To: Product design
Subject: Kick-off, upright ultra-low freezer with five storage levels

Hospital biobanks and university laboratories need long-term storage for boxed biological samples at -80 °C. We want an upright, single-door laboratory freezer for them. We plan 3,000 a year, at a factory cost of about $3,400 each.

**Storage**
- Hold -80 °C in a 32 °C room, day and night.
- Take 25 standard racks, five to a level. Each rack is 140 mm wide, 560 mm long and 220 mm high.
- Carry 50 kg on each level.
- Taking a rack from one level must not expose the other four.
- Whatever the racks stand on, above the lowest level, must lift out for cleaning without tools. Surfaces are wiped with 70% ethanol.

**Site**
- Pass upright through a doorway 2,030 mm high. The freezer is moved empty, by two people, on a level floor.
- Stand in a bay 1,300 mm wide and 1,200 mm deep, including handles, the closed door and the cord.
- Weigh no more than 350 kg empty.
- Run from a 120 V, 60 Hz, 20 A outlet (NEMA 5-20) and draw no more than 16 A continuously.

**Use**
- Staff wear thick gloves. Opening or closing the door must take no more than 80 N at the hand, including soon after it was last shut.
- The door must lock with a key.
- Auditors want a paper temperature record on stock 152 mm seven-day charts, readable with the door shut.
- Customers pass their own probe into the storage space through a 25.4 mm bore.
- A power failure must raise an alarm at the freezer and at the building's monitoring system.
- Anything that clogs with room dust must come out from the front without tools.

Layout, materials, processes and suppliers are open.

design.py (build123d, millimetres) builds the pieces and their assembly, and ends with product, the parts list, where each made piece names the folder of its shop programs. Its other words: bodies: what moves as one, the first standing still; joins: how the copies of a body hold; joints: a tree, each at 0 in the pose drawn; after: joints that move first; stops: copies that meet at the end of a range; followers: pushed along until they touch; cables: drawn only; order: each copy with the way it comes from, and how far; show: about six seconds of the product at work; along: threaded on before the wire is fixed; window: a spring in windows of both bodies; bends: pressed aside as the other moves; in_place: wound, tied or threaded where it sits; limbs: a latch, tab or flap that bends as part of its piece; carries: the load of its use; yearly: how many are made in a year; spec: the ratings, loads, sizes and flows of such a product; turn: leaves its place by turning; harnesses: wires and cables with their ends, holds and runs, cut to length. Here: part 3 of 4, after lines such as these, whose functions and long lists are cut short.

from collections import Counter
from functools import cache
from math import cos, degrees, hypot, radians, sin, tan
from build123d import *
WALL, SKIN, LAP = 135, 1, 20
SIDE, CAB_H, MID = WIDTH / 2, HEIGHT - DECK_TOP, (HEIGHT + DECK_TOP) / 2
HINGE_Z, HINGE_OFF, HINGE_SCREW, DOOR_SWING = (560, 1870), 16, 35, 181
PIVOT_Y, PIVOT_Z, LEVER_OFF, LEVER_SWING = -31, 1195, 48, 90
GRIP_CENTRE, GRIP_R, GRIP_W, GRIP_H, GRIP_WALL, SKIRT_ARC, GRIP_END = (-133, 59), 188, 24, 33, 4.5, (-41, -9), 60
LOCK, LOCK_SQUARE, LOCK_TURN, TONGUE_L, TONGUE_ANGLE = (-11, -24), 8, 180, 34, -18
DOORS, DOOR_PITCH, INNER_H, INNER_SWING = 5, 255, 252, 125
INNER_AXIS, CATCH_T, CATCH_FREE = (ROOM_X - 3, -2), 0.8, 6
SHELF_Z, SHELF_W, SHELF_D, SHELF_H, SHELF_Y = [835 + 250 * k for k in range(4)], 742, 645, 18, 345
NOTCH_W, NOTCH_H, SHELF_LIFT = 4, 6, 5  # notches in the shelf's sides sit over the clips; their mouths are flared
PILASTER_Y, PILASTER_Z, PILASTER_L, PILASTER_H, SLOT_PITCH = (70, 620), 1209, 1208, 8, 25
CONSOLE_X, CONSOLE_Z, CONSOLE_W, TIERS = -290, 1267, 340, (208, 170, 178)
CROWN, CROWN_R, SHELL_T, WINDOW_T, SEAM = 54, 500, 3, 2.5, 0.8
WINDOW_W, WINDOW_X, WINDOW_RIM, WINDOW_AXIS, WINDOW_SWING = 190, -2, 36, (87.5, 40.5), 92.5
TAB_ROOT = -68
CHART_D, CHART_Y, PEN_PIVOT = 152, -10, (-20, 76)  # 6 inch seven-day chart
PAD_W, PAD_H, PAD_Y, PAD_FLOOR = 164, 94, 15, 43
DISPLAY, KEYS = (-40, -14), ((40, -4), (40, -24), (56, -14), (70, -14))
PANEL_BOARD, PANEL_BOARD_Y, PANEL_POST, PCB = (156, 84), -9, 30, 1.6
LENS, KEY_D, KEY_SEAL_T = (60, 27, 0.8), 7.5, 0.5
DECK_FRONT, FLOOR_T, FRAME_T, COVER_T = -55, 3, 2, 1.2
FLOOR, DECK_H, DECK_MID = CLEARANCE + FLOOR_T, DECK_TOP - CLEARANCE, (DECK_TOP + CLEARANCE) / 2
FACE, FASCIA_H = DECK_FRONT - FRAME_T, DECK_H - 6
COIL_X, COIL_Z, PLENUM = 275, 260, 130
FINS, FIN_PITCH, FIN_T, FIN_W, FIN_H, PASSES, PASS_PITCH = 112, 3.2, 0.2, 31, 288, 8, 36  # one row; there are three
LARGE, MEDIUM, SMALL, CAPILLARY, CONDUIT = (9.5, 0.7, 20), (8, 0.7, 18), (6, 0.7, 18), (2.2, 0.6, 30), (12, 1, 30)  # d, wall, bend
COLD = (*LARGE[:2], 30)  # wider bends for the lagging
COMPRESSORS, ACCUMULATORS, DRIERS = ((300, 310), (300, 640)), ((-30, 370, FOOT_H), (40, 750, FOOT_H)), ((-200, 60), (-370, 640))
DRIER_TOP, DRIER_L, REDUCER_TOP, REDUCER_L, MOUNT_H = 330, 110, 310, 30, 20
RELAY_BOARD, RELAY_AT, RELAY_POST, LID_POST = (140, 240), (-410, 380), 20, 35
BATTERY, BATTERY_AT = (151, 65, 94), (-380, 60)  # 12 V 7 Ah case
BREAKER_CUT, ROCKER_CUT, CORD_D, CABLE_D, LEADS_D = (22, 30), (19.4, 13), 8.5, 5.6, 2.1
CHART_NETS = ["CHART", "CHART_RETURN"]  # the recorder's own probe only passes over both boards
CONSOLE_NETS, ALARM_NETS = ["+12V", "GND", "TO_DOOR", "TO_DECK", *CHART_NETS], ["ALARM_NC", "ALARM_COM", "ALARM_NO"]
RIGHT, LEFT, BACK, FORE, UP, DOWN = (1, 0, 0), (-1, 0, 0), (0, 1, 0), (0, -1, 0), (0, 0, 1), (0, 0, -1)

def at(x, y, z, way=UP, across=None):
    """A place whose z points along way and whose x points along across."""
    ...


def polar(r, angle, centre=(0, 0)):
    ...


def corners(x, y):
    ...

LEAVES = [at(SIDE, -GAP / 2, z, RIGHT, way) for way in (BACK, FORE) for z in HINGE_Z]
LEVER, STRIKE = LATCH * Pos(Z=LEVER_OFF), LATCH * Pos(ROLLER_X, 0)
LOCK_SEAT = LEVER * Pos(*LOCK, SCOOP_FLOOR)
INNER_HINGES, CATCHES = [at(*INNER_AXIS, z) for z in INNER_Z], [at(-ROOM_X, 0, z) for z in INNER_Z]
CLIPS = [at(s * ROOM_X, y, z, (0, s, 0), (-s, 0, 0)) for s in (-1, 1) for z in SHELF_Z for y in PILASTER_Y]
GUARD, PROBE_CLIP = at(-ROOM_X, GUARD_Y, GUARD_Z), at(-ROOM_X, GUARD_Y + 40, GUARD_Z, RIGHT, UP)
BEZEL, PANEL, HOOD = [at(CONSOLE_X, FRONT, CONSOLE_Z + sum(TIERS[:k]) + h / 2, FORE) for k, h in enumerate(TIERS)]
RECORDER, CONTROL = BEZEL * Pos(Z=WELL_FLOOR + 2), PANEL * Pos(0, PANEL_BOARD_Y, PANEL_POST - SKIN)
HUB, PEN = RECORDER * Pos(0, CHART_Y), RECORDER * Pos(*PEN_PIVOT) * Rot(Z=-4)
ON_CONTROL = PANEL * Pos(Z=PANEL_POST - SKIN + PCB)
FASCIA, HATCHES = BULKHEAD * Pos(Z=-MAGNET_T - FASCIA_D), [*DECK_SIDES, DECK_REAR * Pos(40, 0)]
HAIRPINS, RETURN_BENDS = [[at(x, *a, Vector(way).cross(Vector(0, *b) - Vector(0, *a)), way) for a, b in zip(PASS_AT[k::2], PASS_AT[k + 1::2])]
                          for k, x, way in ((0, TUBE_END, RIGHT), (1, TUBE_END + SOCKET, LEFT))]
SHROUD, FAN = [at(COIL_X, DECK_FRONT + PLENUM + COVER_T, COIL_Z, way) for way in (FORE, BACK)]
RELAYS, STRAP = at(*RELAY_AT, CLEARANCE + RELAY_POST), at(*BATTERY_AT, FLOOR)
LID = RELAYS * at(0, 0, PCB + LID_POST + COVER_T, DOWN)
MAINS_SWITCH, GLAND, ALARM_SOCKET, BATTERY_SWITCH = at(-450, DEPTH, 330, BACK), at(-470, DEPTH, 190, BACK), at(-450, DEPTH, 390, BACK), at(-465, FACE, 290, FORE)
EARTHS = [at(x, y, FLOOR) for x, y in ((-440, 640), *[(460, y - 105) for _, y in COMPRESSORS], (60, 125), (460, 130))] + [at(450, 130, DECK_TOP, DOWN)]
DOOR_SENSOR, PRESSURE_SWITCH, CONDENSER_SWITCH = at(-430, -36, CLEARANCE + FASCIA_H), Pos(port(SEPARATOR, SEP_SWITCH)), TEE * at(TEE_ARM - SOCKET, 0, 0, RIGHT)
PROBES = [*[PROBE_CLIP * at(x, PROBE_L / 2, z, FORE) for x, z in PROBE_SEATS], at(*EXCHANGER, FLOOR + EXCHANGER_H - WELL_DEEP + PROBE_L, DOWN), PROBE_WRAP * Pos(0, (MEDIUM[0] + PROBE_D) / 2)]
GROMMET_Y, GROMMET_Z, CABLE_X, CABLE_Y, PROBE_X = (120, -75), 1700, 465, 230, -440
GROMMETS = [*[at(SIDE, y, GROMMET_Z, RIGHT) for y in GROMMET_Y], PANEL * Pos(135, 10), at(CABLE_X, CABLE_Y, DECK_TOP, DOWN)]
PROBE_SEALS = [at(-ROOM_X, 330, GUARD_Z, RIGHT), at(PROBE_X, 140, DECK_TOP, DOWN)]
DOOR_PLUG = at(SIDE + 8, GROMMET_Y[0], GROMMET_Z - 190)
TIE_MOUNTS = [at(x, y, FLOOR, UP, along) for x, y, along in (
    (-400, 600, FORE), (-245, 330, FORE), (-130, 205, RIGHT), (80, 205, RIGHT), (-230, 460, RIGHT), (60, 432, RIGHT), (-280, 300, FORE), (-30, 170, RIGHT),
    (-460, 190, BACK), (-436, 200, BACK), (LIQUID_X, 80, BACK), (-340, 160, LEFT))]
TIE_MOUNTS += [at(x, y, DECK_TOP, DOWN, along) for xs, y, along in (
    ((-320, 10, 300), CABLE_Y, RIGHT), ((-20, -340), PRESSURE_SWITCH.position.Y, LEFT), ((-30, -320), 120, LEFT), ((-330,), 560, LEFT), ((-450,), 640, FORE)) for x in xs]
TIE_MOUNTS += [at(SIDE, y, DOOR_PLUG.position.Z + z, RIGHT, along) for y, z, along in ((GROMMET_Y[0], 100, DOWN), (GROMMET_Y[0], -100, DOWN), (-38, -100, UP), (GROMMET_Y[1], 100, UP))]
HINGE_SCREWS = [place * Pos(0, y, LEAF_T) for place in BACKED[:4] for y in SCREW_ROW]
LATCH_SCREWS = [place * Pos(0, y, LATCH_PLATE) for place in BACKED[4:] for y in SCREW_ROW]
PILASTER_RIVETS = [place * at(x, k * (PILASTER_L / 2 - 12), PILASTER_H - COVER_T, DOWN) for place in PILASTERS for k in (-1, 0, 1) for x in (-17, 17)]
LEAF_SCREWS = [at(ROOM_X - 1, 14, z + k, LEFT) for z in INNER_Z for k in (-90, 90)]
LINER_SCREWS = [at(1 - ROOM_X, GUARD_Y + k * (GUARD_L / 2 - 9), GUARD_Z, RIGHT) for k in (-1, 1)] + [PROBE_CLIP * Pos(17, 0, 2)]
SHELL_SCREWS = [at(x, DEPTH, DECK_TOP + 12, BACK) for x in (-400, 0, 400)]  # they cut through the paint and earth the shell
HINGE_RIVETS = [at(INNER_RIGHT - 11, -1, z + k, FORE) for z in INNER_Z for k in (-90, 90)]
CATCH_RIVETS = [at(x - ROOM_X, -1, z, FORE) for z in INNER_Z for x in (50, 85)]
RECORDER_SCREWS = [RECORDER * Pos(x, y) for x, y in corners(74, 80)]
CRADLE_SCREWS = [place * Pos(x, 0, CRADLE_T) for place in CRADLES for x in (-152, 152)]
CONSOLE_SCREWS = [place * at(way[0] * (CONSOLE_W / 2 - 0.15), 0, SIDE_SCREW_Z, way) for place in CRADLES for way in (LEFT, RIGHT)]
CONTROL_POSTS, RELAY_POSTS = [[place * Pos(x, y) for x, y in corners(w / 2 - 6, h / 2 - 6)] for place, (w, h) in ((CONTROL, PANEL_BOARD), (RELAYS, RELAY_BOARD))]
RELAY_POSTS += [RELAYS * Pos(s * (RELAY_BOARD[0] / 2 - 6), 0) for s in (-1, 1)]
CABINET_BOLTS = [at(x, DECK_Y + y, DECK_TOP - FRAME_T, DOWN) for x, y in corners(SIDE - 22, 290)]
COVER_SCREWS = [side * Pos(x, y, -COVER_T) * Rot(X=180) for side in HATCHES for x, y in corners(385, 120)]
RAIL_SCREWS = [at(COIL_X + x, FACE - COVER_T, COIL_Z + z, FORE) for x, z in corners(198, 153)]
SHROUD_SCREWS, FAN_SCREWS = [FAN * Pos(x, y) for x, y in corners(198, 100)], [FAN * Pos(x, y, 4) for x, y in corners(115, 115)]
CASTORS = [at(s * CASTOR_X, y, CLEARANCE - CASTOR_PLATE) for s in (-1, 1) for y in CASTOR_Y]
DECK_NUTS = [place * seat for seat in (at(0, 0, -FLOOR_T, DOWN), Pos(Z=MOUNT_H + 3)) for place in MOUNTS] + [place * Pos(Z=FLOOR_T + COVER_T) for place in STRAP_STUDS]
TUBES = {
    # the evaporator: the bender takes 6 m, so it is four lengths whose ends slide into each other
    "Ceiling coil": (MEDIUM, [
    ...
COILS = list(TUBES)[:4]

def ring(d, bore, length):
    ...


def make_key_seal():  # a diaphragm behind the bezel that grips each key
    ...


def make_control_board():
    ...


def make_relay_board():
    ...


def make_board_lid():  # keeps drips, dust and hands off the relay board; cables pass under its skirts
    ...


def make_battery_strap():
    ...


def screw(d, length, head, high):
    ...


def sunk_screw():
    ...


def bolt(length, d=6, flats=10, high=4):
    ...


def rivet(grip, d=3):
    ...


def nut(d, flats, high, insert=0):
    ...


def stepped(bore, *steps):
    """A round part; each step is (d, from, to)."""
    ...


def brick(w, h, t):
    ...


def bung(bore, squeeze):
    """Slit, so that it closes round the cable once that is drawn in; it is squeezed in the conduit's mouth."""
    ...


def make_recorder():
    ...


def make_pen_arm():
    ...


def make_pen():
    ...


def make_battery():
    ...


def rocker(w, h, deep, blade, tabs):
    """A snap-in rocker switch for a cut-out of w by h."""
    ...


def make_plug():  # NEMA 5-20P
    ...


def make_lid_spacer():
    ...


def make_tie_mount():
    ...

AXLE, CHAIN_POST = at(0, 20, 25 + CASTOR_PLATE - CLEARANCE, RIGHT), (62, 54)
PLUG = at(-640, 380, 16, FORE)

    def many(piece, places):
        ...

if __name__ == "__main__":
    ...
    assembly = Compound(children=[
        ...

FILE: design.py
        PANEL * Pos(Z=PAD_FLOOR - SHELL_T - KEY_SEAL_T) * make_key_seal(),  # Key seal-1
        CONTROL * make_control_board(),  # Control board-1
        ON_CONTROL * Pos(DISPLAY) * brick(50.3, 19, 8),  # LED display-1
        *many(brick(6, 6, 3.6) - stepped(0, (3.6, 1, 4)), [ON_CONTROL * Pos(key) for key in KEYS]),  # Key switch
        *many(stepped(0, (3.5, 1.3, 8), (KEY_D, 8, 14.5)), [ON_CONTROL * Pos(key) for key in KEYS]),  # Key
        RECORDER * make_recorder(),  # Recorder-1
        HUB * stepped(0, (4, -1.5, 12), (20, 0.2, 1)),  # Chart hub-1
        HUB * Pos(Z=1) * ring(CHART_D, 4.2, 0.3),  # Chart-1
        HUB * Pos(Z=1.3) * stepped(4, (8, 0, 5.2), (16, 5.2, 9.2)),  # Chart nut-1
        PEN * make_pen_arm(),  # Pen arm-1
        PEN * make_pen(),  # Pen-1
        RELAYS * make_relay_board(),  # Relay board-1
        LID * make_board_lid(),  # Board lid-1
        *many(make_lid_spacer(), [place * Pos(Z=PCB) for place in RELAY_POSTS[:4]]),  # Lid spacer
        STRAP * make_battery(),  # Battery-1
        STRAP * make_battery_strap(),  # Battery strap-1
        MAINS_SWITCH * rocker(*BREAKER_CUT, 28, 6.3, corners(6, 9)),  # Mains switch-1
        BATTERY_SWITCH * rocker(*ROCKER_CUT, 12, 4.8, [(-4, 0), (4, 0)]),  # Battery switch-1
        ALARM_SOCKET * (stepped(0, (16, -20, 0), (17.3, -5, -FRAME_T), (21, 0, 3)) - stepped(0, (12, -8, 3))),  # Alarm socket-1
        GLAND * stepped(CORD_D, (16, -8, 0), (21, 0, 25)),  # Cord gland-1
        GLAND * Pos(Z=-FRAME_T - 5) * nut(16, 22, 5),  # Gland nut-1
        PLUG * make_plug(),  # Plug-1
        *many(ring(4, 0, 16), [place * Pos(Z=-FLOOR_T) for place in EARTHS[:-1]] + [EARTHS[-1] * Pos(Z=-SKIN)]),  # Earth stud
        *many(ring(8, 4.3, 1), [place * Pos(Z=1) for place in EARTHS]),  # Earth washer
        *many(nut(4, 7, 3.2, 5), [place * Pos(Z=2) for place in EARTHS]),  # Earth nut
        DOOR_SENSOR * stepped(0, (12, -25, 0), (13.2, -5, -FRAME_T), (16, 0, 1)),  # Door sensor-1
        *many(bung(CABLE_D, 0.3), GROMMETS),  # Grommet
        *many(bung(LEADS_D, 0.6), PROBE_SEALS),  # Probe seal
        *many(make_tie_mount(), TIE_MOUNTS),  # Tie mount
        *many(ring(4.2, 3, PANEL_POST), [place * Pos(Z=-PANEL_POST) for place in CONTROL_POSTS]),  # Long standoff
        *many(ring(4.2, 3, RELAY_POST), [place * Pos(Z=-RELAY_POST) for place in RELAY_POSTS]),  # Short standoff
        *many(screw(3, 6, 5.6, 2.4), [place * Pos(Z=PCB) for place in CONTROL_POSTS + RELAY_POSTS[4:]] + [place * Pos(Z=PCB + LID_POST + COVER_T) for place in RELAY_POSTS[:4]]),  # Small screw
        *many(screw(6, 16, 10.5, 3.3), HINGE_SCREWS),  # Button screw
        *many(sunk_screw(), LATCH_SCREWS),  # Latch screw
        *many(rivet(SKIN + COVER_T, 4), PILASTER_RIVETS),  # Pilaster rivet
        *many(screw(3.5, 9.5, 6.6, 2.9), LINER_SCREWS + SHELL_SCREWS + CRADLE_SCREWS + CONSOLE_SCREWS),  # Skin screw
        *many(screw(4, 8, 7.6, 2.2), LEAF_SCREWS),  # Leaf screw
        *many(stepped(4, (5.4, -0.9, 0), (7.9, 0, 2)), [place * at(0, 0, -1 - SKIN, DOWN) for place in LEAF_SCREWS]),  # Liner nut
        *many(screw(3.5, 32, 6.6, 2.9), RECORDER_SCREWS),  # Recorder screw
        *many(screw(4.2, 13, 8, 3.5), COVER_SCREWS + RAIL_SCREWS + SHROUD_SCREWS + FAN_SCREWS),  # Deck screw
        *many(ring(12, 6.4, 1.6), CABINET_BOLTS),  # Deck washer
        *many(bolt(12), [place * Pos(Z=1.6) for place in CABINET_BOLTS]),  # Deck bolt
        *many(nut(6, 10, 5.2, 7), DECK_NUTS),  # Deck nut
        *many(stepped(6, (8.7, -0.9, 0), (11, 0, 4)), [place * at(0, 0, -FRAME_T - SKIN, DOWN) for place in CABINET_BOLTS]),  # Clinch nut
        *many(rivet(2), HINGE_RIVETS),  # Hinge rivet
        *many(rivet(SKIN + CATCH_T), CATCH_RIVETS),  # Catch rivet
    ])


def n(name, *numbers):
    return [f"{name}-{k}" for k in numbers]


def span(name, first, last):
    return n(name, *range(first, last + 1))


def one(*names):
    return [f"{name}-1" for name in names]


def made(material, finish, *names, **more):
    return {name: {"folder": name.lower().replace(" ", "_"), "material": material, "finish": finish, **more} for name in names}


def unit(name, finish, material, grams, **more):
    return {"bought": name, "finish": finish, "material": material, "grams": grams, **more}


def thread(male, d, pitch, z0, z1, x=0, y=0):
    return {"male": male, "d": d, "pitch": pitch, "from": [x, y, z0], "to": [x, y, z1]}


def join(kind, copy, *others):
    return [[copy, other, kind] for other in others]


def chain(kind, *copies):
    return [[a, b, kind] for a, b in zip(copies, copies[1:])]


def put(copies, way=None, travel=60):
    return {"put": [copies] if isinstance(copies, str) else copies, **({"from": way, "travel": travel} if way else {})}


def lead(copies, *moves):
    return {**put(copies), "path": moves}


def group(name, *steps):
    return {"group": name, "steps": steps}


def frame(seal):
    return group(seal, put(f"Short {seal}-1"), put(f"Long {seal}-1", LEFT), put(f"Long {seal}-2", RIGHT), put(f"Short {seal}-2", FORE))


def where(place, x=0, y=0, z=0):
    return [round(v, 3) for v in (place * Pos(x, y, z)).position]


def joint(name, kind, on, spot, axis, travel=None, **more):
    return {"name": name, "type": kind, "on": on, "moves": name, "at": spot, "axis": axis, **({"range": travel} if travel else {}), **more}


def act(name, moved, start, finish, grip, spot, by, curve):
    return {"act": name, "joint": moved, "from": start, "to": finish, "grip": grip, "at": spot, "hold": "Deck floor-1", "by": by, "curve": curve, "source": "worked"}


def end(copy, by, spot, out, **more):
    return {"on": copy, "by": by, "at": spot, "out": out, **more}


def on_board(name, ref, **more):
    return {"board": f"{name} board-1", "ref": ref, **more}


def ties(d, *numbers):
    return {f"tie {k}": {"tie": f"Tie mount-{k}", "at": where(TIE_MOUNTS[k - 1], z=5 + d / 2), "along": tuple(Plane(TIE_MOUNTS[k - 1]).x_dir)} for k in numbers}


def through(name):
    """Points along a conduit's middle line."""
    (*_, radius), points = TUBES[name]
    return [where(Pos(edge @ u)) for edge in FilletPolyline(*points, radius=radius).wire().order_edges() for u in (0.5, 1)]


def harness(name, after, start, finish, via, holds=None, **conductors):
    return {"name": name, "after": after, "ends": {"a": start, "b": finish}, "holds": holds or {}, "runs": [["a", *via, "b"]], **conductors}


def cable(kind, amps, nets, colours, start="a", finish="b"):
    return [{"kind": kind, "from": start, "to": finish, "cores": [[net, str(pin), str(pin), colour, amps] for pin, (net, colour) in enumerate(zip(nets, colours), 1)]}]


def wires(size, amps, nets, colours=("red", "black", "white", "blue")):
    return [[net, f"a.{pin}", f"b.{pin}", f"{size} {colour}", amps] for pin, (net, colour) in enumerate(zip(nets, colours), 1)]


def bungs(name, places, **ways):
    return {hold: {"by": f"{name}-{k}", "after": f"{name}-{k}", "at": where(places[k - 1], z=-2), "along": way} for hold, (k, way) in ways.items()}


def earthed(k, out):
    return end(f"Earth stud-{k}", "ring M4", where(EARTHS[k - 1]), out, row=tuple(Plane(EARTHS[k - 1]).z_dir))


def sensor(name, copy, spot, out, ref, housing, nets, via, *tied):
    return harness(name, "Relay board-1", end(copy, "lead", spot, out), on_board("Relay", ref, keyed=f"{housing} housing"), via, ties(4.2, *tied),
                   cables=cable("2x0.25 cable", 0.2, nets, ("brown", "blue")))


def taped(way):
    return {"tape": {"by": "tape", "on": "Door pan-1", "at": where(PANEL, 0, -way[2] * TIERS[1] / 2, 1.8), "along": way}}


STEEL, GALVANISED, STAINLESS = "steel DC01", "galvanised steel DX51D", "stainless steel 304"
PUTTY, WHITE, SLATE, CHARCOAL = "#cfcac1 paint", "#dcdbd6 paint", "#59606b paint", "#44474e plastic"
CASTOR = "low machine castor 50 mm with brake, M12 stem, 250 kg"
FAN_UNIT, INNER_HINGE = "axial fan 254 mm 120 V 35 W with guard", "stainless butt hinge 220 x 50"
LOCK_UNIT, KEY_UNIT = "half-turn cam lock 16 mm", "tact switch 6 x 6 with cap, 2.5 N"
RECORDER_UNIT = "seven-day chart recorder 152 mm 12 V 1 W"
INNER = range(1, DOORS + 1)
FOUR = range(1, 5)
CONDENSER = [f"{name}-{k}" for k in range(1, len(HAIRPINS) + 1) for name in ("Hairpin", "Return bend")][:-1]
HAND, GASKET_CAM = where(LEVER, *polar(GRIP_R, 40, GRIP_CENTRE), GRIP_H / 2), [["Lever-1", "Roller-1"], "back pressure of the gaskets"]
LAGGED = dict(zip(one("Return lagging", "First lagging", "Second lagging", "Liquid lagging"), one("First return", "First suction", "Second suction", "Second liquid line")))
WRAPPED = {"Feed lagging-1": "Drier-2", "Vessel lagging-1": "Accumulator-1", "Vessel lagging-2": "Accumulator-2", "Tail lagging-1": "Bottom coil-1",
           "Probe wrap-1": "First liquid line-1", **dict.fromkeys(n("Stub lagging", *FOUR), "Exchanger-1")}
CORD_WAY = ((-640, 850), (-400, 1060), (100, 1080), (200, 990), (100, 900), (-250, 920))
FLOOR_TIES, CEILING_TIES = span("Tie mount", 1, 12), span("Tie mount", 13, 21)
CONSOLE_CABLE = cable("6x0.25 PUR cable", 0.5, CONSOLE_NETS, ("red", "black", "brown", "orange", "white", "blue"))
MAINS_COLOURS = ("black", "white", "green-yellow")
# the compressors take spades under the cover of their start gear
MOTOR_PLUGS = [end(f"Compressor-{k}", "Mega-Fit 2", [x - 45, y - 105, FLOOR + 135], LEFT, row=UP) for k, (x, y) in enumerate(COMPRESSORS, 1)]

product = {
    "name": "Upright ultra-low laboratory freezer",
    "yearly": 3000,
    "pieces": {
        **made(STEEL, PUTTY, "Left side", "Right side", "Top panel", "Back panel", "Door pan", "Deck floor", "Deck side", "Bulkhead", "Deck rear", "Side cover", "Rear cover"),
        **made(STEEL, WHITE, "Liner", "Liner end", "Inner door", "Door panel"),
        **made(STEEL, SLATE, "Grille panel"),
        **made(STEEL, PUTTY, "Door rail"),
        **made("mild steel S235", PUTTY, "Backing plate", "Castor plate"),
        **made(GALVANISED, "zinc steel", "Bottom panel", "Filter rail", "End plate", "Fan shroud", "Battery strap", "Board lid", "Console cradle"),
        **made(STAINLESS, "stainless steel", "Pilaster", "Shelf clip", "Shelf", "Probe guard", "Pivot plate", "Pivot post", "Strike plate", "Strike post", "Stop post", "Lock tongue"),
        **made("stainless spring steel 301", "blackened steel", "Catch spring", flexible=True),
        **made("aluminium A380", SLATE, "Lever"),
        **made("aluminium A380", PUTTY, "Hinge leaf"),
        **made("aluminium 3003-H14", "aluminium", "Condenser fins", "Vent tube"),
        **made("copper", "copper", "Hairpin", "Return bend", *[name for name, (size, _) in TUBES.items() if size in (LARGE, COLD, MEDIUM, SMALL)]),
        **made("copper", "copper", "First capillary", "Second capillary", flexible=True),
        **made("foam", "#e6d79a plastic", "Cabinet foam", "Door foam"),  # rigid urethane of 45 kg/m3
        **made("PVC", "#3a3b3f plastic", "Long breaker", "Short breaker"),
        **made("PVC", "white plastic", "Access sleeve", "Vent sleeve", "Vessel foot", "Cabinet conduit", "Probe conduit"),
        **made("PVC", "white plastic", "Door conduit", flexible=True),  # it is sprung 3 mm into its second hole
        **made("silicone", "#4d4e52 rubber", "Long gasket", "Short gasket"),
        **made("silicone", "black rubber", "Long door gasket", "Short door gasket"),
        **made("ABS", CHARCOAL, "Recorder bezel", "Control bezel", "Hood"),
        **made("PC", "clear", "Window"),
        **made("PET", "clear", "Display lens"),
        **made("rubber EPDM", "black rubber", "Key seal"),
        **made("PET", "#b9b9bc plastic", "Keypad film"),
        **made("PA6", "white plastic", "Vent cap"),
        **made("acetal (POM)", "black plastic", "Roller"),
        **made("FR4", "green plastic", "Control board", "Relay board"),
        "Compressor": unit("hermetic low-temperature compressor 120 V 600 W with start gear and overload protector", "black paint", "steel", 24000),
        "Accumulator": unit("suction accumulator 76 x 160, copper stubs", "black paint", "steel", 900, threads=[thread(False, 8, 1.25, 0, 15)]),
        "Foot bolt": unit("glass-filled nylon hexagon bolt M8 x 45", "black plastic", "PA6-GF30", 4, threads=[thread(True, 8, 1.25, 0, -45)]),
        "Oil separator": unit("oil separator 86 x 200 with float valve, copper stubs", "#8c1c1c paint", "steel", 1000, threads=[thread(True, 8, 1.25, 0, -14)]),
        "Expansion tank": unit("expansion tank 2 l, copper stubs, 0.8 mm restrictor in its port", "black paint", "steel", 1600, threads=[thread(True, 8, 1.25, 0, -14)]),
        "Exchanger": unit("brazed plate heat exchanger with a sensor well, in its insulated box", "zinc steel", STAINLESS, 3500, threads=[thread(True, 8, 1.25, 0, -14, y=y) for y in (-80, 80)]),
        "Drier": unit("molecular sieve filter drier 24 x 110", "copper", "copper", 70),
        "Reducer": unit("reducing coupling 8 to 2.2", "copper", "copper", 10),
        "Charging stub": unit("capped charging stub 6 mm", "brass", "copper", 20),
        "Pressure switch": unit("high-pressure switch, opens at 24 bar, 6 mm copper stub", "brass", "copper", 60),
        "Condenser switch": unit("high-pressure switch, opens at 28 bar, 6 mm copper stub", "brass", "copper", 60),
        "Tee": unit("reducing tee 8 x 6 x 9.5", "copper", "copper", 20),
        "Capillary clip": unit("stand-off tube clip with adhesive base", "white plastic", "PA6", 8),
        **{f"{name} lagging": unit("slit pipe insulation 10 x 19", "black rubber", "foam", grams)
           for name, grams in (("Return", 35), ("First", 70), ("Second", 95), ("Liquid", 35))},
        **{name: unit("self-adhesive foam insulation tape 50 x 3", "black rubber", "foam", grams)
           for name, grams in (("Feed lagging", 60), ("Tail lagging", 15), ("Stub lagging", 3), ("Probe wrap", 2))},
        "Vessel lagging": unit("closed-cell foam insulation sheet 25", "black rubber", "foam", 110),
        "Fan": unit(FAN_UNIT, "black paint", "aluminium", 1500),
        "Fan rotor": unit(FAN_UNIT, "black plastic", "PA6", 400),
        "Rubber mount": unit("anti-vibration mount 25 x 20 with two M6 studs", "black rubber", "rubber", 25, threads=[thread(True, 6, 1, 0, -12), thread(True, 6, 1, MOUNT_H, MOUNT_H + 12)]),
        "Filter": unit("washable air filter pad 370 x 284 x 10", "#1c1c1c plastic", "foam", 60),
        "Castor": unit(CASTOR, "zinc steel", "steel", 420, threads=[thread(True, 12, 1.75, 0, 25)]),
        "Wheel": unit(CASTOR, "black plastic", "PA6", 100),
        "Stopper": unit("flanged stopper for a 25.4 bore", "grey rubber", "silicone", 12),
        "Fixed leaf": unit(INNER_HINGE, "stainless steel", STAINLESS, 65),
        "Moving leaf": unit(INNER_HINGE, "stainless steel", STAINLESS, 55),
        "Hinge bush": unit("ISO 2795 flanged bush 8 x 12 x 16", "bronze", "sintered bronze", 8),
        "Lever bush": unit("ISO 3547 flanged bush 14 x 16 x 17", "bronze", "bronze", 8),
        "Lever washer": unit("wide washer 6.4 x 20 x 1.6", "blackened steel", "steel", 3),
        "Door buffer": unit("rubber buffer 25 x 30 with M6 stud", "black rubber", "rubber", 22, threads=[thread(True, 6, 1, 0, -12)]),
        "Lock": unit(LOCK_UNIT, "chrome", "zinc", 15, threads=[thread(True, 16, 1, 0, -14)]),
        "Lock core": unit(LOCK_UNIT, "chrome", "zinc", 12, threads=[thread(False, 5, 0.8, -17, -7)]),
        "Lock nut": unit("cam lock nut 16 x 1", "zinc steel", "steel", 3, threads=[thread(False, 16, 1, 0, 3)]),
        "Vent heater": unit("self-limiting PTC sleeve heater 12 V 4 W", "#b5502d plastic", "aluminium", 25),
        "Vent wool": unit("copper wool plug 14 x 25", "copper", "copper", 3),
        "Probe": unit("Pt1000 class A temperature probe 6.35 x 50", "stainless steel", STAINLESS, 8),
        "Probe clip": unit("twin sensor clip for 6.35 probes", "white plastic", "PA6", 3),
        "Probe seal": unit("slit sealing bung, 10 bore to 2 mm leads", "grey rubber", "silicone", 1),
        "Pour plug": unit("snap-in blanking plug for a 30 hole", "#cfcac1 plastic", "LDPE", 2),
        "Door sensor": unit("reed door contact 12 mm, snap-in", "black plastic", "PA6", 5),

        "LED display": unit("LED display CC56-12, four digits, red, 0.1 W", "#1a0505 plastic", "PC", 9),
        "Key switch": unit(KEY_UNIT, "black plastic", "PA6", 0.3),
        "Key": unit(KEY_UNIT, CHARCOAL, "PA6", 0.3),
        "Recorder": unit(RECORDER_UNIT, "#c9c4ba plastic", "ABS", 400),
        "Chart hub": unit(RECORDER_UNIT, "aluminium", "aluminium", 3, threads=[thread(True, 4, 0.7, 1, 12)]),
        "Pen arm": unit(RECORDER_UNIT, "stainless steel", STAINLESS, 4),
        "Pen": unit(RECORDER_UNIT, "#9c1f35 plastic", "PP", 1),
        "Chart": unit("paper chart 152 mm", "#d5dde3 paint", "card", 3, flexible=True),
        "Battery": unit("sealed lead battery 12 V 7 Ah", "#55585c plastic", "ABS", 2200),
        "Mains switch": unit("two-pole rocker switch with circuit breaker 125 V 20 A, snap-in", "black plastic", "PA6", 30),
        "Battery switch": unit("single-pole rocker switch 24 V 6 A, snap-in", "black plastic", "PA6", 5),
        "Alarm socket": unit("three-pole remote alarm socket 30 V 1 A, snap-in, with leads", "black plastic", "PA6", 8),
        "Earth washer": unit("DIN 6798 A serrated lock washer 4.3", "zinc steel", "steel", 0.2),
        "Lid spacer": unit("hexagon spacer M3 x 35, male and female", "brass", "brass", 7, threads=[thread(True, 3, 0.5, 0, -6), thread(False, 3, 0.5, LID_POST, LID_POST - 8)]),
        "Cord gland": unit("cable gland 16 x 1.5 for 8.5 cord", "black plastic", "PA6", 8, threads=[thread(True, 16, 1.5, 0, -8)]),
        "Gland nut": unit("gland lock nut 16 x 1.5", "black plastic", "PA6", 2, threads=[thread(False, 16, 1.5, 0, 5)]),
        "Plug": unit("mains plug NEMA 5-20P 125 V 20 A", "#a9a9a4 plastic", "PVC", 60),
        "Grommet": unit("slit strain relief grommet, 10 bore to 5.6 mm cable", "black rubber", "rubber", 1),
        "Tie mount": unit("adhesive cable tie mount 20 x 20", "white plastic", "PA6", 1),
        **{name: {"bought": size} for name, size in {
            "Magnet": "MAGNET 15x3", "Door magnet": "MAGNET 20x1.5", "Stud": "STUD M6x12", "Castor nut": "ISO7040 M12", "Vessel nut": "ISO7040 M8", "Deck nut": "ISO7040 M6",
            "Hinge pin": "ISO2338 8x40", "Roller washer": "ISO7089 M6", "Post bolt": "ISO4017 M6x10", "Window pin": "ISO2338 3x16", "Chart nut": "DIN466 M4",
            "Earth stud": "STUD M4x16", "Earth nut": "ISO10511 M4", "Long standoff": "STANDOFF M3x30", "Short standoff": "STANDOFF M3x20", "Lock screw": "ISO7380 M5x8",
            "Small screw": "ISO7045 M3x6", "Button screw": "ISO7380 M6x16", "Latch screw": "ISO10642 M6x12", "Pilaster rivet": "RIVET 4x2.2",
            "Skin screw": "TAPPING 3.5x9.5", "Recorder screw": "TAPPING 3.5x32", "Deck screw": "TAPPING 4.2x13", "Deck bolt": "ISO4017 M6x12",
            "Deck washer": "ISO7089 M6", "Clinch nut": "CLINCH M6", "Liner nut": "CLINCH M4", "Leaf screw": "ISO7380 M4x8", "Hinge rivet": "RIVET 3x2", "Catch rivet": "RIVET 3x1.8"}.items()},
    },
    "bodies": {
        "cabinet": ["Deck floor-1"],
        "door": [*one("Door pan", "Door panel", "Door foam", "Door conduit", "Vent sleeve", "Vent tube", "Vent heater", "Vent wool", "Vent cap", "Pivot plate", "Pivot post", "Stop post", "Door magnet",
                      "Lever washer", "Post bolt", "Recorder bezel", "Control bezel", "Hood", "Keypad film", "Display lens", "Key seal", "Control board", "LED display", "Recorder"),
                 *n("Door rail", 1, 2), *n("Backing plate", 3, 4, 6), *n("Long breaker", 3, 4), *n("Short breaker", 3, 4), *n("Long door gasket", 1, 2), *n("Short door gasket", 1, 2),
                 *n("Hinge leaf", 3, 4), *n("Hinge bush", 3, 4), *n("Window pin", 1, 2), *n("Grommet", 2, 3), *n("Tie mount", 24, 25), *span("Button screw", 7, 12), *span("Latch screw", 4, 6),
                 "Pour plug-3", *n("Console cradle", 1, 2), *span("Skin screw", 7, 14), *[copy for name in ("Key switch", "Long standoff", "Small screw", "Recorder screw") for copy in n(name, *FOUR)]],
        "lever": one("Lever", "Lever bush", "Lock", "Lock nut"),
        "lock": ["Lock core-1", "Lock tongue-1", "Lock screw-1"],
        "roller": one("Roller"), "window": one("Window"), "chart": one("Chart hub", "Chart"), "chart nut": one("Chart nut"), "pen": one("Pen arm", "Pen"),
        "fan": one("Fan rotor"), "grille": one("Grille panel"), "filter": one("Filter"),
        **{f"inner door {k}": [f"Inner door-{k}", f"Moving leaf-{k}", f"Catch spring-{k}", *n("Hinge rivet", 2 * k - 1, 2 * k), *n("Catch rivet", 2 * k - 1, 2 * k)] for k in INNER},
        **{f"{name.lower()} {k}": [f"{name}-{k}"] for name in ("Key", "Wheel", "Shelf") for k in FOUR},
    },
    "joins": [
        # spot, stitch and plug welds
        *join("weld", "Deck floor-1", "Deck side-1", "Deck side-2", "Bulkhead-1", "Deck rear-1", *n("Castor plate", *FOUR)),
        *[pair for side in n("Deck side", 1, 2) for pair in join("weld", side, "Bulkhead-1", "Deck rear-1")],
        *join("weld", "Left side-1", "Back panel-1", "Top panel-1", "Backing plate-5"),
        *join("weld", "Right side-1", "Back panel-1", "Top panel-1", *n("Backing plate", 1, 2)),
        *join("weld", "Back panel-1", "Top panel-1"), *join("weld", "Liner-1", *n("Liner end", 1, 2)), *join("weld", "Door pan-1", *n("Door rail", 1, 2), *n("Backing plate", 3, 4, 6)),
        *join("weld", "Pivot plate-1", "Pivot post-1", "Stop post-1"), ["Strike post-1", "Strike plate-1", "weld"],
        # foamed in place between the skins, with seams and tube holes taped and the evaporator bedded on the liner in heat-transfer mastic under foil tape
        *join("overmould", "Cabinet foam-1", *one("Left side", "Right side", "Top panel", "Bottom panel", "Back panel", "Liner", "Frame loop", "Cabinet conduit", "Probe conduit", "Access sleeve"),
              *one(*COILS), *n("Liner end", 1, 2), *n("Long breaker", 1, 2), *n("Short breaker", 1, 2)),
        *join("overmould", "Door foam-1", *one("Door pan", "Door panel", "Door conduit", "Vent sleeve"), *n("Long breaker", 3, 4), *n("Short breaker", 3, 4)),
        *[[f"{size} {seal}-{k}", f"{size} breaker-{k + skip}", "snap"] for size in ("Long", "Short") for seal, skip in (("gasket", 0), ("door gasket", 2)) for k in (1, 2)],
        *[[f"Long {seal}-{i}", f"Short {seal}-{j}", "glue"] for seal in ("gasket", "door gasket") for i in (1, 2) for j in (1, 2)],  # bonded mitres
        # the two circuits in the order of flow; they are torch-brazed with silver alloy
        *chain("solder", *one("Compressor", "First discharge"), *CONDENSER,
               *one("First liquid line", "Tee", "Frame loop", "Drier", "First capillary", "Exchanger", "First return", "Accumulator", "First suction", "Compressor")),
        *chain("solder", "Compressor-2", *one("Second discharge", "Oil separator", "Second gas line", "Exchanger", "Second liquid line"), "Drier-2",
               *one("Second capillary", "Reducer", *COILS), "Accumulator-2", "Second suction-1", "Compressor-2", "Oil return-1", "Oil separator-1"),
        *chain("solder", "Expansion tank-1", "Tank line-1", "Accumulator-2"),
        ["Charging stub-1", "Compressor-1", "solder"], ["Charging stub-2", "Accumulator-1", "solder"],
        ["Charging stub-3", "Expansion tank-1", "solder"], ["Pressure switch-1", "Oil separator-1", "solder"], ["Condenser switch-1", "Tee-1", "solder"],
        *[pair for k, tube in enumerate(CONDENSER[::2]) for pair in join("crimp", tube, f"Condenser fins-{2 * k // PASSES + 1}", "End plate-1", "End plate-2")],  # laced with 0.25 of play and drawn as expanded by the bullet
        *[[sleeve, line, "glue"] for sleeve, line in (LAGGED | WRAPPED).items()], ["Door pan-1", "Door magnet-1", "glue"],
        ["Capillary clip-1", "First capillary-1", "clamp"], *join("clamp", "Probe clip-1", *n("Probe", 1, 2)), ["Probe-3", "Exchanger-1", "glue"], ["Probe-4", "Probe wrap-1", "glue"],
        # thread locker
        ["Post bolt-1", "Pivot post-1", "glue"], ["Post bolt-2", "Strike post-1", "glue"], ["Lock screw-1", "Lock core-1", "glue"], ["Lock nut-1", "Lock-1", "glue"],
        *[[f"Deck bolt-{k}", f"Clinch nut-{k}", "glue"] for k in FOUR],
        # fittings; the pressed studs, standoffs and nuts are self-clinching
        *join("glue", "Bulkhead-1", *n("Magnet", *FOUR)), *join("press", "Bulkhead-1", *n("Stud", 1, 2)),
        *join("press", "Bottom panel-1", *n("Clinch nut", *FOUR), "Earth stud-6"), *join("press", "Liner-1", *span("Liner nut", 1, 10)), *join("press", "Door pan-1", *n("Long standoff", *FOUR)),
        *join("press", "Deck floor-1", *span("Earth stud", 1, 5), *span("Stud", 3, 6), *span("Short standoff", 1, 6)), *join("press", "Access sleeve-1", *n("Stopper", 1, 2)),
        *[[f"Hinge bush-{k}", f"Hinge leaf-{k}", "press"] for k in FOUR],
        *[[f"Shelf clip-{k + 1}", f"Pilaster-{k // 8 * 2 + k % 2 + 1}", "rests"] for k in range(16)],  # hooked in, and kept there by weight
        ["Lever bush-1", "Lever-1", "press"], *join("glue", "Recorder bezel-1", *n("Window pin", 1, 2)),
        *chain("glue", "Vent tube-1", "Vent heater-1", "Vent sleeve-1"), ["Vent wool-1", "Vent tube-1", "glue"], ["Vent cap-1", "Vent sleeve-1", "glue"],
        *chain("glue", *one("Display lens", "Keypad film", "Control bezel", "Key seal")), *join("solder", "Control board-1", "LED display-1", *n("Key switch", *FOUR)),
        *join("glue", "Deck floor-1", "Capillary clip-1", *FLOOR_TIES), *join("glue", "Bottom panel-1", *CEILING_TIES),
        *join("glue", "Right side-1", *n("Tie mount", 22, 23)), *join("glue", "Door pan-1", *n("Tie mount", 24, 25)),
        *[[copy, skin, "snap"] for skin, copies in (("Deck rear-1", one("Mains switch", "Alarm socket")), ("Bulkhead-1", one("Door sensor", "Battery switch")),
                                                    ("Back panel-1", n("Pour plug", 1, 2)), ("Door pan-1", n("Pour plug", 3))) for copy in copies],
        *join("press", "Cabinet conduit-1", *n("Grommet", 1, 4)), *join("press", "Door conduit-1", *n("Grommet", 2, 3)), *join("press", "Probe conduit-1", *n("Probe seal", 1, 2)),
    ],
    "joints": [
        joint("door", "hinge", "cabinet", where(LEAVES[0], z=HINGE_OFF), UP, [0, DOOR_SWING], after={"lever": LEVER_SWING}, holds_by="hand"),  # open, it can be lifted off its pins
        joint("lever", "hinge", "door", where(LEVER), RIGHT, [0, LEVER_SWING], holds_by=["Roller-1", "Lever-1"]),  # the gaskets keep it past the cam's crest
        joint("lock", "hinge", "lever", where(LOCK_SEAT), RIGHT, [0, LOCK_TURN], holds_by=["Lock core-1", "Lock-1"]),
        joint("roller", "hinge", "cabinet", where(STRIKE), LEFT),
        *[joint(f"inner door {k}", "hinge", "cabinet", where(INNER_HINGES[k - 1]), UP, [0, INNER_SWING], after={"lever": LEVER_SWING, "door": DOOR_SWING},
                holds_by=[f"Catch spring-{k}", "Liner-1"]) for k in INNER],
        *[joint(f"shelf {k}", "slide", "cabinet", [0, SHELF_Y, SHELF_Z[k - 1]], UP, [0, SHELF_LIFT], lifts_off=True,  # then it is carried out by hand
                after={"lever": LEVER_SWING, "door": DOOR_SWING, f"inner door {k}": INNER_SWING, f"inner door {k + 1}": INNER_SWING}) for k in FOUR],
        joint("window", "hinge", "door", where(BEZEL, WINDOW_AXIS[0], 0, WINDOW_AXIS[1]), UP, [0, WINDOW_SWING], holds_by=["Window-1", "Recorder bezel-1"]),
        joint("chart", "hinge", "door", where(HUB), FORE, holds_by=["Chart hub-1", "Recorder-1"]),
        joint("chart nut", "screw", "chart", where(HUB), FORE, [0, 5580], pitch=0.7, comes_out=True, after={"window": WINDOW_SWING}),
        joint("pen", "hinge", "door", where(PEN), FORE, [-28, 6], holds_by=["Pen arm-1", "Recorder-1"]),
        *[joint(f"key {k}", "slide", "door", where(ON_CONTROL, *KEYS[k - 1]), BACK, [0, 0.3]) for k in FOUR],
        joint("fan", "hinge", "cabinet", where(FAN), BACK),
        joint("grille", "slide", "cabinet", where(FASCIA), FORE, [0, 100], loose=True),
        joint("filter", "slide", "cabinet", [COIL_X, FACE - 6, COIL_Z], LEFT, [0, 400], loose=True, after={"grille": 100}),
        *[joint(f"wheel {k}", "hinge", "cabinet", where(CASTORS[k - 1] * AXLE), RIGHT, holds_by=[f"Wheel-{k}", f"Castor-{k}"]) for k in FOUR],
    ],
    "stops": [
        {"joint": "door", "at": DOOR_SWING, "between": ["Door pan-1", "Door buffer-1"]},
        {"joint": "lever", "at": 0, "between": ["Lever-1", "Roller-1"]},
        {"joint": "lever", "at": LEVER_SWING, "between": ["Lever-1", "Stop post-1"]},
        *[{"joint": "window", "at": angle, "between": ["Window-1", "Recorder bezel-1"]} for angle in (0, WINDOW_SWING)],
        *[{"joint": f"inner door {k}", "at": 0, "between": [f"Inner door-{k}", "Liner-1"]} for k in INNER],
    ],
    "limbs": [{"name": "window tab", "of": "Window-1", "box": [[-105, -10.5, 30], [TAB_ROOT, 10.5, 60]], "at": where(BEZEL, TAB_ROOT, 0, 48), "axis": DOWN, "range": [0, 4]}],
    "followers": [{"joint": "window tab", "between": ["Window-1", "Recorder bezel-1"], "toward": -1}],
    "bends": [[f"Catch spring-{k}", "Liner-1"] for k in INNER],
    "cables": [{"d": 1.5, "finish": "stainless steel", "through": [  # the chart nut's keeper chain
        ["door", where(RECORDER, *CHAIN_POST, 5), DOWN], ["door", where(HUB, 28, -12, 5), LEFT], ["door", where(HUB, 5, -1, 4), LEFT]]}],
    "harnesses": [
        {"name": "Mains", "after": "Plug-1",
         "ends": {"plug": end("Plug-1", "mould", where(PLUG), BACK), "strip": {"by": "strip", "at": where(GLAND, z=-50), "along": FORE},
                  "line": end("Mains switch-1", "spade 6.3", where(MAINS_SWITCH, 0, 9, -32), FORE, row=RIGHT, pitch=12),
                  "load": end("Mains switch-1", "spade 6.3", where(MAINS_SWITCH, 0, -9, -32), FORE, row=RIGHT, pitch=12),
                  "earth": earthed(1, BACK), "board": on_board("Relay", "J1")},
         "holds": {"gland": {"by": "Cord gland-1", "at": where(GLAND, z=10), "along": FORE}, "fork": {"at": where(GLAND, z=-75), "along": FORE}, **ties(8, 1)},
         "runs": [["plug", 2300, *[[x, y, 5] for x, y in CORD_WAY], [-430, 930, 140], "gland", 60, "strip"], *[{"via": via, "cover": "sleeve"} for via in (
             ["strip", 25, "fork"], ["fork", 200, [-460, 700, 260], "line"], ["fork", 250, [-460, 680, 270], "load"], ["fork", 260, [-410, 690, 150], "earth"], ["fork", 210, "tie 1", 120, "board"])]],
         "cables": cable("3x2.5 mains cord", 14, ("L_IN", "N_IN", "PE"), MAINS_COLOURS, "plug", "strip"),
         "wires": [[net, start, finish, f"AWG12 {colour}", 14] for net, start, finish, colour in zip(
             ("L_IN", "N_IN", "PE", "L", "N"), ("strip.1", "strip.2", "strip.3", "load.1", "load.2"), ("line.1", "line.2", "earth.1", "board.2", "board.1"), MAINS_COLOURS * 2)]},
        harness("Stage 1", "Plug-1", on_board("Relay", "J3"), MOTOR_PLUGS[0], [155, "tie 2", 195, "tie 3", 212, "tie 4", 225], ties(6.6, 2, 3, 4),
                cables=cable("2x1.5 cable", 6.5, ("L1", "N"), MAINS_COLOURS)),
        harness("Stage 2", "Plug-1", on_board("Relay", "J2"), MOTOR_PLUGS[1], [115, "tie 5", 300, [-30, 448, FLOOR + 8], "tie 6", 270], ties(6.6, 5, 6),
                cables=cable("2x1.5 cable", 6.5, ("L2", "N"), MAINS_COLOURS)),
        harness("Fan", "Plug-1", on_board("Relay", "J4"), end("Fan-1", "lead", where(FAN, -150, 0, 58), LEFT), [135, "tie 7", 360, [-240, 180, FLOOR + 8], "tie 8", 265], ties(5.4, 7, 8),
                cables=cable("2x0.75 cable", 0.4, ("L1", "N"), MAINS_COLOURS)),
        *[harness(f"{name} earth", "Plug-1", start, earthed(k, out), via, wires=wires(size, amps, ["PE"], MAINS_COLOURS[2:])) for k, (name, start, out, via, size, amps) in enumerate((
            *[(f"Stage {k}", end(f"Compressor-{k}", "spade 6.3", [x + 45, y - 105, FLOOR + 135], RIGHT), LEFT, [175], "AWG14", 6.5) for k, (x, y) in enumerate(COMPRESSORS, 1)],
            ("Fan", end("Fan-1", "lead", where(FAN, -140, 20, 58), DOWN), RIGHT, [200], "AWG18", 0.4), ("Cabinet", earthed(6, BACK), BACK, [410, [455, 175, DECK_MID]], "AWG14", 0)), 2)],
        {"name": "Battery", "after": "Plug-1",
         "ends": {"cell": end("Battery-1", "spade 4.8", where(STRAP, -62, 0, BATTERY[2] + 5), LEFT, row=BACK, pitch=40), "board": on_board("Relay", "J5"),
                  "switch": end("Battery switch-1", "spade 4.8", where(BATTERY_SWITCH, z=-16), BACK, row=RIGHT, pitch=8)},
         "holds": {"fork": {"at": [-485, 60, 230], "along": UP}},
         "runs": [["cell", 70, "fork"], ["fork", 120, "switch"], ["fork", 315, [-460, 100, 255], [-412, 170, 190], [-414, 215, 104], "board"]],
         "wires": [[net, start, finish, f"AWG20 {colour}", 0.5] for net, start, finish, colour in (
             ("BATTERY_IN", "cell.1", "switch.1", "red"), ("BATTERY", "switch.2", "board.1", "red"), ("GND", "cell.2", "board.2", "black"))]},
        sensor("Door sensor", "Door sensor-1", where(DOOR_SENSOR, z=-25), DOWN, "J8", "white", ("DOOR", "GND"), [450, [-430, 110, 290], "tie 9", 73], 9),
        sensor("Pressure switch", "Pressure switch-1", where(PRESSURE_SWITCH, z=72), UP, "J9", "three-way latching", ("HEAD2_OK", "HEAD1_OK"), [120, "tie 16", 323, "tie 17", 415, [-414, 545, 140]], 16, 17),
        sensor("Condenser switch", "Condenser switch-1", where(CONDENSER_SWITCH, z=72), RIGHT, "J10", "two-way latching", ("HEAD1_OK", "+12V"),
               [225, [55, 90, 370], [30, 120, 425], "tie 18", 293, "tie 19", 420, [-381, 205, 140]], 18, 19),
        sensor("Exchanger probe", "Probe-3", where(PROBES[2]), UP, "J11", "green", ("EXCHANGER", "GND"), [300, "tie 20", 415, [-432, 550, 140]], 20),
        sensor("Condenser probe", "Probe-4", where(PROBES[3]), DOWN, "J12", "yellow", ("CONDENSER", "GND"), [170, "tie 11", 275, [-170, 158, FLOOR + 7], "tie 12", 130], 11, 12),
        {"name": "Probe", "after": "Probe-1",
         "ends": {**{name: end(f"Probe-{k + 1}", "lead", where(PROBES[k]), FORE) for k, name in enumerate(("control", "chart"))}, "board": on_board("Relay", "J7", fitted_in_place=True)},
         "holds": {"fork": {"at": where(PROBE_CLIP, 0, 70, 9), "along": FORE}, **bungs("Probe seal", PROBE_SEALS, cold=(1, LEFT), warm=(2, DOWN)), **ties(3, 10)},
         "runs": [["control", 50, "fork"], ["chart", 50, "fork"], ["fork", 95, "cold", 350, *through("Probe conduit")[:-1], "warm"], {"via": ["warm", 415, "tie 10", 65, "board"], "cover": "sleeve"}],
         "wires": [[net, start, f"board.{pin}", f"AWG26 PTFE {colour}", 0.001] for pin, (net, start, colour) in enumerate(
             zip(("CHAMBER", "GND", *CHART_NETS), ("control.1", "control.2", "chart.1", "chart.2"), ("red", "black", "white", "blue")), 1)]},
        harness("Remote alarm", "Plug-1", end("Alarm socket-1", "lead", where(ALARM_SOCKET, z=-20), FORE), on_board("Relay", "J13"), [175, "tie 21", 410, [-452, 550, 140]], ties(4.3, 21),
                cables=cable("3x0.25 cable", 1, ALARM_NETS, ("brown", "blue", "black"))),
        # the door's cable unplugs beside the hinges
        harness("Console", "Relay board-1", on_board("Relay", "J6", fitted_in_place=True), {"by": "M12 8", "at": where(DOOR_PLUG), "out": UP, "mates": "Door.a"},
                [410, [-362, 210, 130], "tie 13", 333, "tie 14", 293, "tie 15", 215, [CABLE_X - 35, CABLE_Y, 385], "foot", 1410, *through("Cabinet conduit")[:-1], "head", 108, "tie 22", 61],
                {**ties(CABLE_D, 13, 14, 15, 22), **bungs("Grommet", GROMMETS, foot=(4, UP), head=(1, RIGHT))}, cables=CONSOLE_CABLE),
        harness("Door", "@controller", {"by": "M12 8", "at": where(DOOR_PLUG), "out": DOWN, "mates": "Console.b"}, on_board("Control", "J1", fitted_in_place=True),
                [61, "tie 23", 420, [SIDE + 8, 40, DOOR_PLUG.position.Z - 265], "tie 24", 206, "tie 25", 108, "side", 728, *through("Door conduit")[:-1], "front", 75],
                {**ties(CABLE_D, 23, 24, 25), **bungs("Grommet", GROMMETS, side=(2, LEFT), front=(3, FORE))}, cables=CONSOLE_CABLE),
        harness("Vent heater", "@controller", end("Vent heater-1", "lead", where(HOOD, 0, -10.4, 2.2), DOWN), on_board("Control", "J3"), [82, "tape", 65], taped(DOWN),
                wires=wires("AWG24 silicone", 0.33, ("+12V", "HEATER"))),
        harness("Recorder", "@recorder", end("Recorder-1", "lead", where(RECORDER, 0, 69, -18), UP), on_board("Control", "J2"), [37, "tape", 55], taped(UP),
                wires=wires("AWG24", 0.1, ("+12V", "GND", *CHART_NETS))),
    ],
    "order": [  # deck, shell, liner and door pan go to the paint shop once welded
        put("Deck floor-1"), put([*span("Earth stud", 1, 5), *span("Stud", 3, 6), *span("Short standoff", 1, 6)], DOWN, 30), put(n("Castor plate", *FOUR), DOWN),
        put("Deck side-1", LEFT), put("Deck side-2", RIGHT), put("Deck rear-1", BACK),
        group("bulkhead", put("Bulkhead-1"), put(n("Stud", 1, 2), BACK, 20)), put("@bulkhead", FORE, 100),
        put(n("Magnet", *FOUR), FORE), put("Door sensor-1", UP), put([*FLOOR_TIES, "Capillary clip-1"], UP),
        *[put([f"Castor-{k}", f"Wheel-{k}"], DOWN) for k in FOUR], put(n("Castor nut", *FOUR), UP),
        group("condenser", put("End plate-1"), *[put(row, RIGHT) for row in n("Condenser fins", 1, 2, 3)], put("End plate-2", RIGHT), put(CONDENSER[::2], RIGHT, 450), put(CONDENSER[1::2], LEFT),
              put("Fan shroud-1", BACK, 150), put(span("Deck screw", 17, 20), BACK), put(one("Fan", "Fan rotor"), BACK), put(span("Deck screw", 21, 24), BACK)),
        lead("@condenser", [0, 80, 0], [-60, 0, 0], [0, 0, 400]), put(n("Filter rail", 1, 2), FORE), put(span("Deck screw", 13, 16), FORE),
        put(span("Rubber mount", 1, 8), UP), put(span("Deck nut", 1, 8), DOWN, 30), put(n("Compressor", 1, 2), UP, 400), put(span("Deck nut", 9, 16), UP),
        lead("First discharge-1", [-45, 0, 0], [0, 0, 400]),
        put(one("Vessel foot", "Oil separator", "Expansion tank", "Exchanger"), UP, 400), put("Accumulator-1", UP, 400), put(["Foot bolt-1", *n("Vessel nut", *FOUR)], DOWN),
        lead("Second discharge-1", [-15, 0, 0], [0, 0, 400]),
        put([*one("First capillary", "First return", "First suction", "Second gas line", "Second suction", "Oil return", "Pressure switch"), *n("Charging stub", 1, 2, 3)], UP, 400),
        group("second feed", put("Second capillary-1"), put("Drier-2", UP), put("Second liquid line-1", UP)), put("@second feed", UP, 400), put("Tank line-1", UP, 400),
        group("cabinet",
              put("Back panel-1"), put("Left side-1", LEFT), put("Right side-1", RIGHT), put("Top panel-1", UP),
              put(n("Backing plate", 1, 2), LEFT), put("Backing plate-5", RIGHT), put("Cabinet conduit-1", LEFT),
              group("liner", put("Liner-1"), put(span("Liner nut", 1, 10), RIGHT), put("Liner end-1", DOWN), put("Liner end-2", UP),
                    put(n("Pilaster", 1, 2), RIGHT), put(span("Pilaster rivet", 1, 12), RIGHT), put(n("Pilaster", 3, 4), LEFT), put(span("Pilaster rivet", 13, 24), LEFT),
                    group("evaporator", put("Ceiling coil-1"), *[put(coil, DOWN) for coil in one(*COILS[1:])]),  # brazed on a jig and helium-tested at 30 bar
                    put("@evaporator", BACK, 700), put("Probe conduit-1", LEFT, 20)),
              put(["@liner", "Frame loop-1"], DOWN, 1800),
              group("bottom", put("Bottom panel-1"), put([*n("Clinch nut", *FOUR), "Earth stud-6"], UP)), put("@bottom", DOWN, 300), put(span("Skin screw", 4, 6), BACK),
              put(n("Long breaker", 1, 2), FORE), put(n("Short breaker", 1, 2), FORE), put("Access sleeve-1", BACK, 160),
              {"put": ["Cabinet foam-1"], "in_place": "poured"}, put(CEILING_TIES, DOWN), put(n("Pour plug", 1, 2), BACK)),
        put("@cabinet", UP, 300), put(n("Deck washer", *FOUR), DOWN, 30), put(n("Deck bolt", *FOUR), DOWN, 30),
        # the cabinet's four tubes hang free; they are joined one by one through the open hatches, before any lagging or wiring goes in
        group("tee", put("Tee-1"), put("Condenser switch-1", RIGHT)), lead("@tee", [0, 0, -11], [0, 100, 0], [-600, 0, 0]),
        lead("First liquid line-1", [-45, 0, 0], [0, 50, 0], [-600, 0, 0]), lead("Reducer-1", [0, 0, -11], [0, 150, 0]),
        lead("Accumulator-2", [0, 0, -11], [0, 22, 0], [0, 0, 20], [0, 150, 0]), lead("Vessel foot-2", [-70, 0, 0], [0, 0, 45], [0, 150, 0]), put("Foot bolt-2", DOWN),
        lead("Drier-1", [0, 0, -11], [-400, 0, 0]),
        # both stages are now leak-tested, evacuated and charged through their stubs
        lead("Probe-3", [0, 0, 55], [0, 220, 0]), lead("Probe-4", [0, 45, 0], [-450, 0, 0]),
        *[{**put(sleeve), "in_place": how} for sleeves, how in ((LAGGED, "opened"), (WRAPPED, "wound")) for sleeve in sleeves],
        lead("Relay board-1", [0, 0, 30], [-250, 0, 0]), put([*n("Small screw", 5, 6), *n("Lid spacer", *FOUR)], UP), put("Grommet-1", RIGHT), put("Grommet-4", DOWN, 20),
        lead("Battery-1", [0, 0, 45], [-250, 0, 0]), lead("Battery strap-1", [0, 0, 110], [-250, 0, 0]), lead(n("Deck nut", 17, 18), [0, 0, 110], [-300, 0, 0]), put("Battery switch-1", FORE),
        put(one("Mains switch", "Cord gland", "Alarm socket"), BACK), lead("Gland nut-1", [0, -100, 0], [-100, 0, 0]), put("Plug-1", UP),
        *[lead(n(name, *numbers), *way) for name in ("Earth washer", "Earth nut") for numbers, *way in (
            ([1], [0, 0, 60], [-150, 0, 0]), ([2, 3, 5], [0, 0, 60], [150, 0, 0]), ([4], [0, 0, 60], [0, 45, 0], [550, 0, 0]), ([6], [0, 0, -60], [150, 0, 0]))],
        put("Probe clip-1", RIGHT), put("Skin screw-3", RIGHT), put(n("Probe", 1, 2), FORE), put("Probe seal-1", RIGHT), put("Probe seal-2", DOWN),
        lead("Board lid-1", [0, 0, 60], [-250, 0, 0]), put(span("Small screw", 7, 10), UP),
        frame("gasket"), put("@gasket", FORE), put("Stopper-1", BACK), put("Stopper-2", FORE),
        put("Probe guard-1", RIGHT), put(n("Skin screw", 1, 2), RIGHT),
        *[{**lead(n("Shelf clip", 2 * k + 1, 2 * k + 2), [0, 0, 5.5], list(Plane(clip).x_dir * 40)),  # a clip is rocked to free its nib
           "turn": {"at": where(clip, PILASTER_H - COVER_T, -8), "axis": tuple(Plane(clip).z_dir), "angle": 4.5}} for k, clip in enumerate(CLIPS[::2])],
        lead(n("Shelf", *FOUR), [0, 0, 40], [0, -720, 0]),
        *[put([f"Fixed leaf-{k}", f"Moving leaf-{k}"], FORE) for k in INNER], put(span("Leaf screw", 1, 10), LEFT),
        *[group(f"inner door {k}", put(f"Inner door-{k}"), put(f"Catch spring-{k}", BACK), put(n("Catch rivet", 2 * k - 1, 2 * k), FORE)) for k in INNER],
        put([f"@inner door {k}" for k in INNER], FORE), put(span("Hinge rivet", 1, 10), FORE),
        *[group(f"leaf {k}", put(f"Hinge leaf-{k}"), put(f"Hinge bush-{k}", UP if k < 3 else DOWN)) for k in FOUR],
        put(["@leaf 1", "@leaf 2"], RIGHT), put(span("Button screw", 1, 6), RIGHT), put(n("Hinge pin", 1, 2), UP), put(n("Door buffer", 1, 2), RIGHT),
        group("strike", put("Strike plate-1"), put("Strike post-1", LEFT)), put("@strike", LEFT), put(span("Latch screw", 1, 3), LEFT),
        put("Roller-1", LEFT), put("Roller washer-1", LEFT), put("Post bolt-2", LEFT),
        group("door",
              put("Door pan-1"), put(n("Door rail", 1, 2), BACK), put(n("Backing plate", 3, 4), LEFT), put("Backing plate-6", RIGHT), put(n("Long standoff", *FOUR), BACK),
              lead("Door conduit-1", [0, 3, 0], [-50, 0, 0], [0, 150, 0]), put("Vent sleeve-1", BACK, 130), put("Door panel-1", BACK),
              put(n("Long breaker", 3, 4), BACK), put(n("Short breaker", 3, 4), BACK), {"put": ["Door foam-1"], "in_place": "poured"},
              frame("door gasket"), put("@door gasket", BACK), put("Vent cap-1", BACK), put(["Door magnet-1", "Pour plug-3"], DOWN),
              group("vent", put("Vent tube-1"), put("Vent wool-1", BACK), put("Vent heater-1", FORE, 130)), put("@vent", FORE, 130),
              put(["@leaf 3", "@leaf 4"], RIGHT), put(span("Button screw", 7, 12), RIGHT),
              group("pivot", put("Pivot plate-1"), put("Pivot post-1", LEFT), put("Stop post-1", LEFT)), put("@pivot", LEFT), put(span("Latch screw", 4, 6), LEFT)),
        lead("@door", [0, 0, 25], [0, -200, 0]), put(span("Tie mount", 22, 25), RIGHT),
        group("lever", put("Lever-1"), put("Lever bush-1", RIGHT), put(one("Lock", "Lock core"), LEFT), put("Lock nut-1", RIGHT), put("Lock tongue-1", RIGHT), put("Lock screw-1", RIGHT)),
        put("@lever", LEFT), put("Lever washer-1", LEFT), put("Post bolt-1", LEFT),
        group("controller", put("Control board-1"), put("LED display-1", FORE), *[put([f"Key switch-{k}", f"Key-{k}"], FORE) for k in FOUR]),
        put(n("Console cradle", 1, 2), FORE), put(span("Skin screw", 7, 10), FORE),
        put("@controller", FORE), put(n("Small screw", *FOUR), FORE), put("Grommet-2", RIGHT), put("Grommet-3", FORE),
        group("recorder", put("Recorder bezel-1"), put(one("Recorder", "Chart hub", "Pen arm", "Pen"), FORE), lead("Chart-1", [0, -20, 0]), put("Chart nut-1", FORE)),
        put("@recorder", FORE), put(n("Recorder screw", *FOUR), FORE), put("Window-1", FORE), put("Window pin-1", DOWN), put("Window pin-2", UP, 20),
        group("keypad", put("Control bezel-1"), put("Key seal-1", BACK), put("Display lens-1", FORE), put("Keypad film-1", FORE)),
        put(["@keypad", "Hood-1"], FORE), put(n("Skin screw", 11, 13), LEFT), put(n("Skin screw", 12, 14), RIGHT),
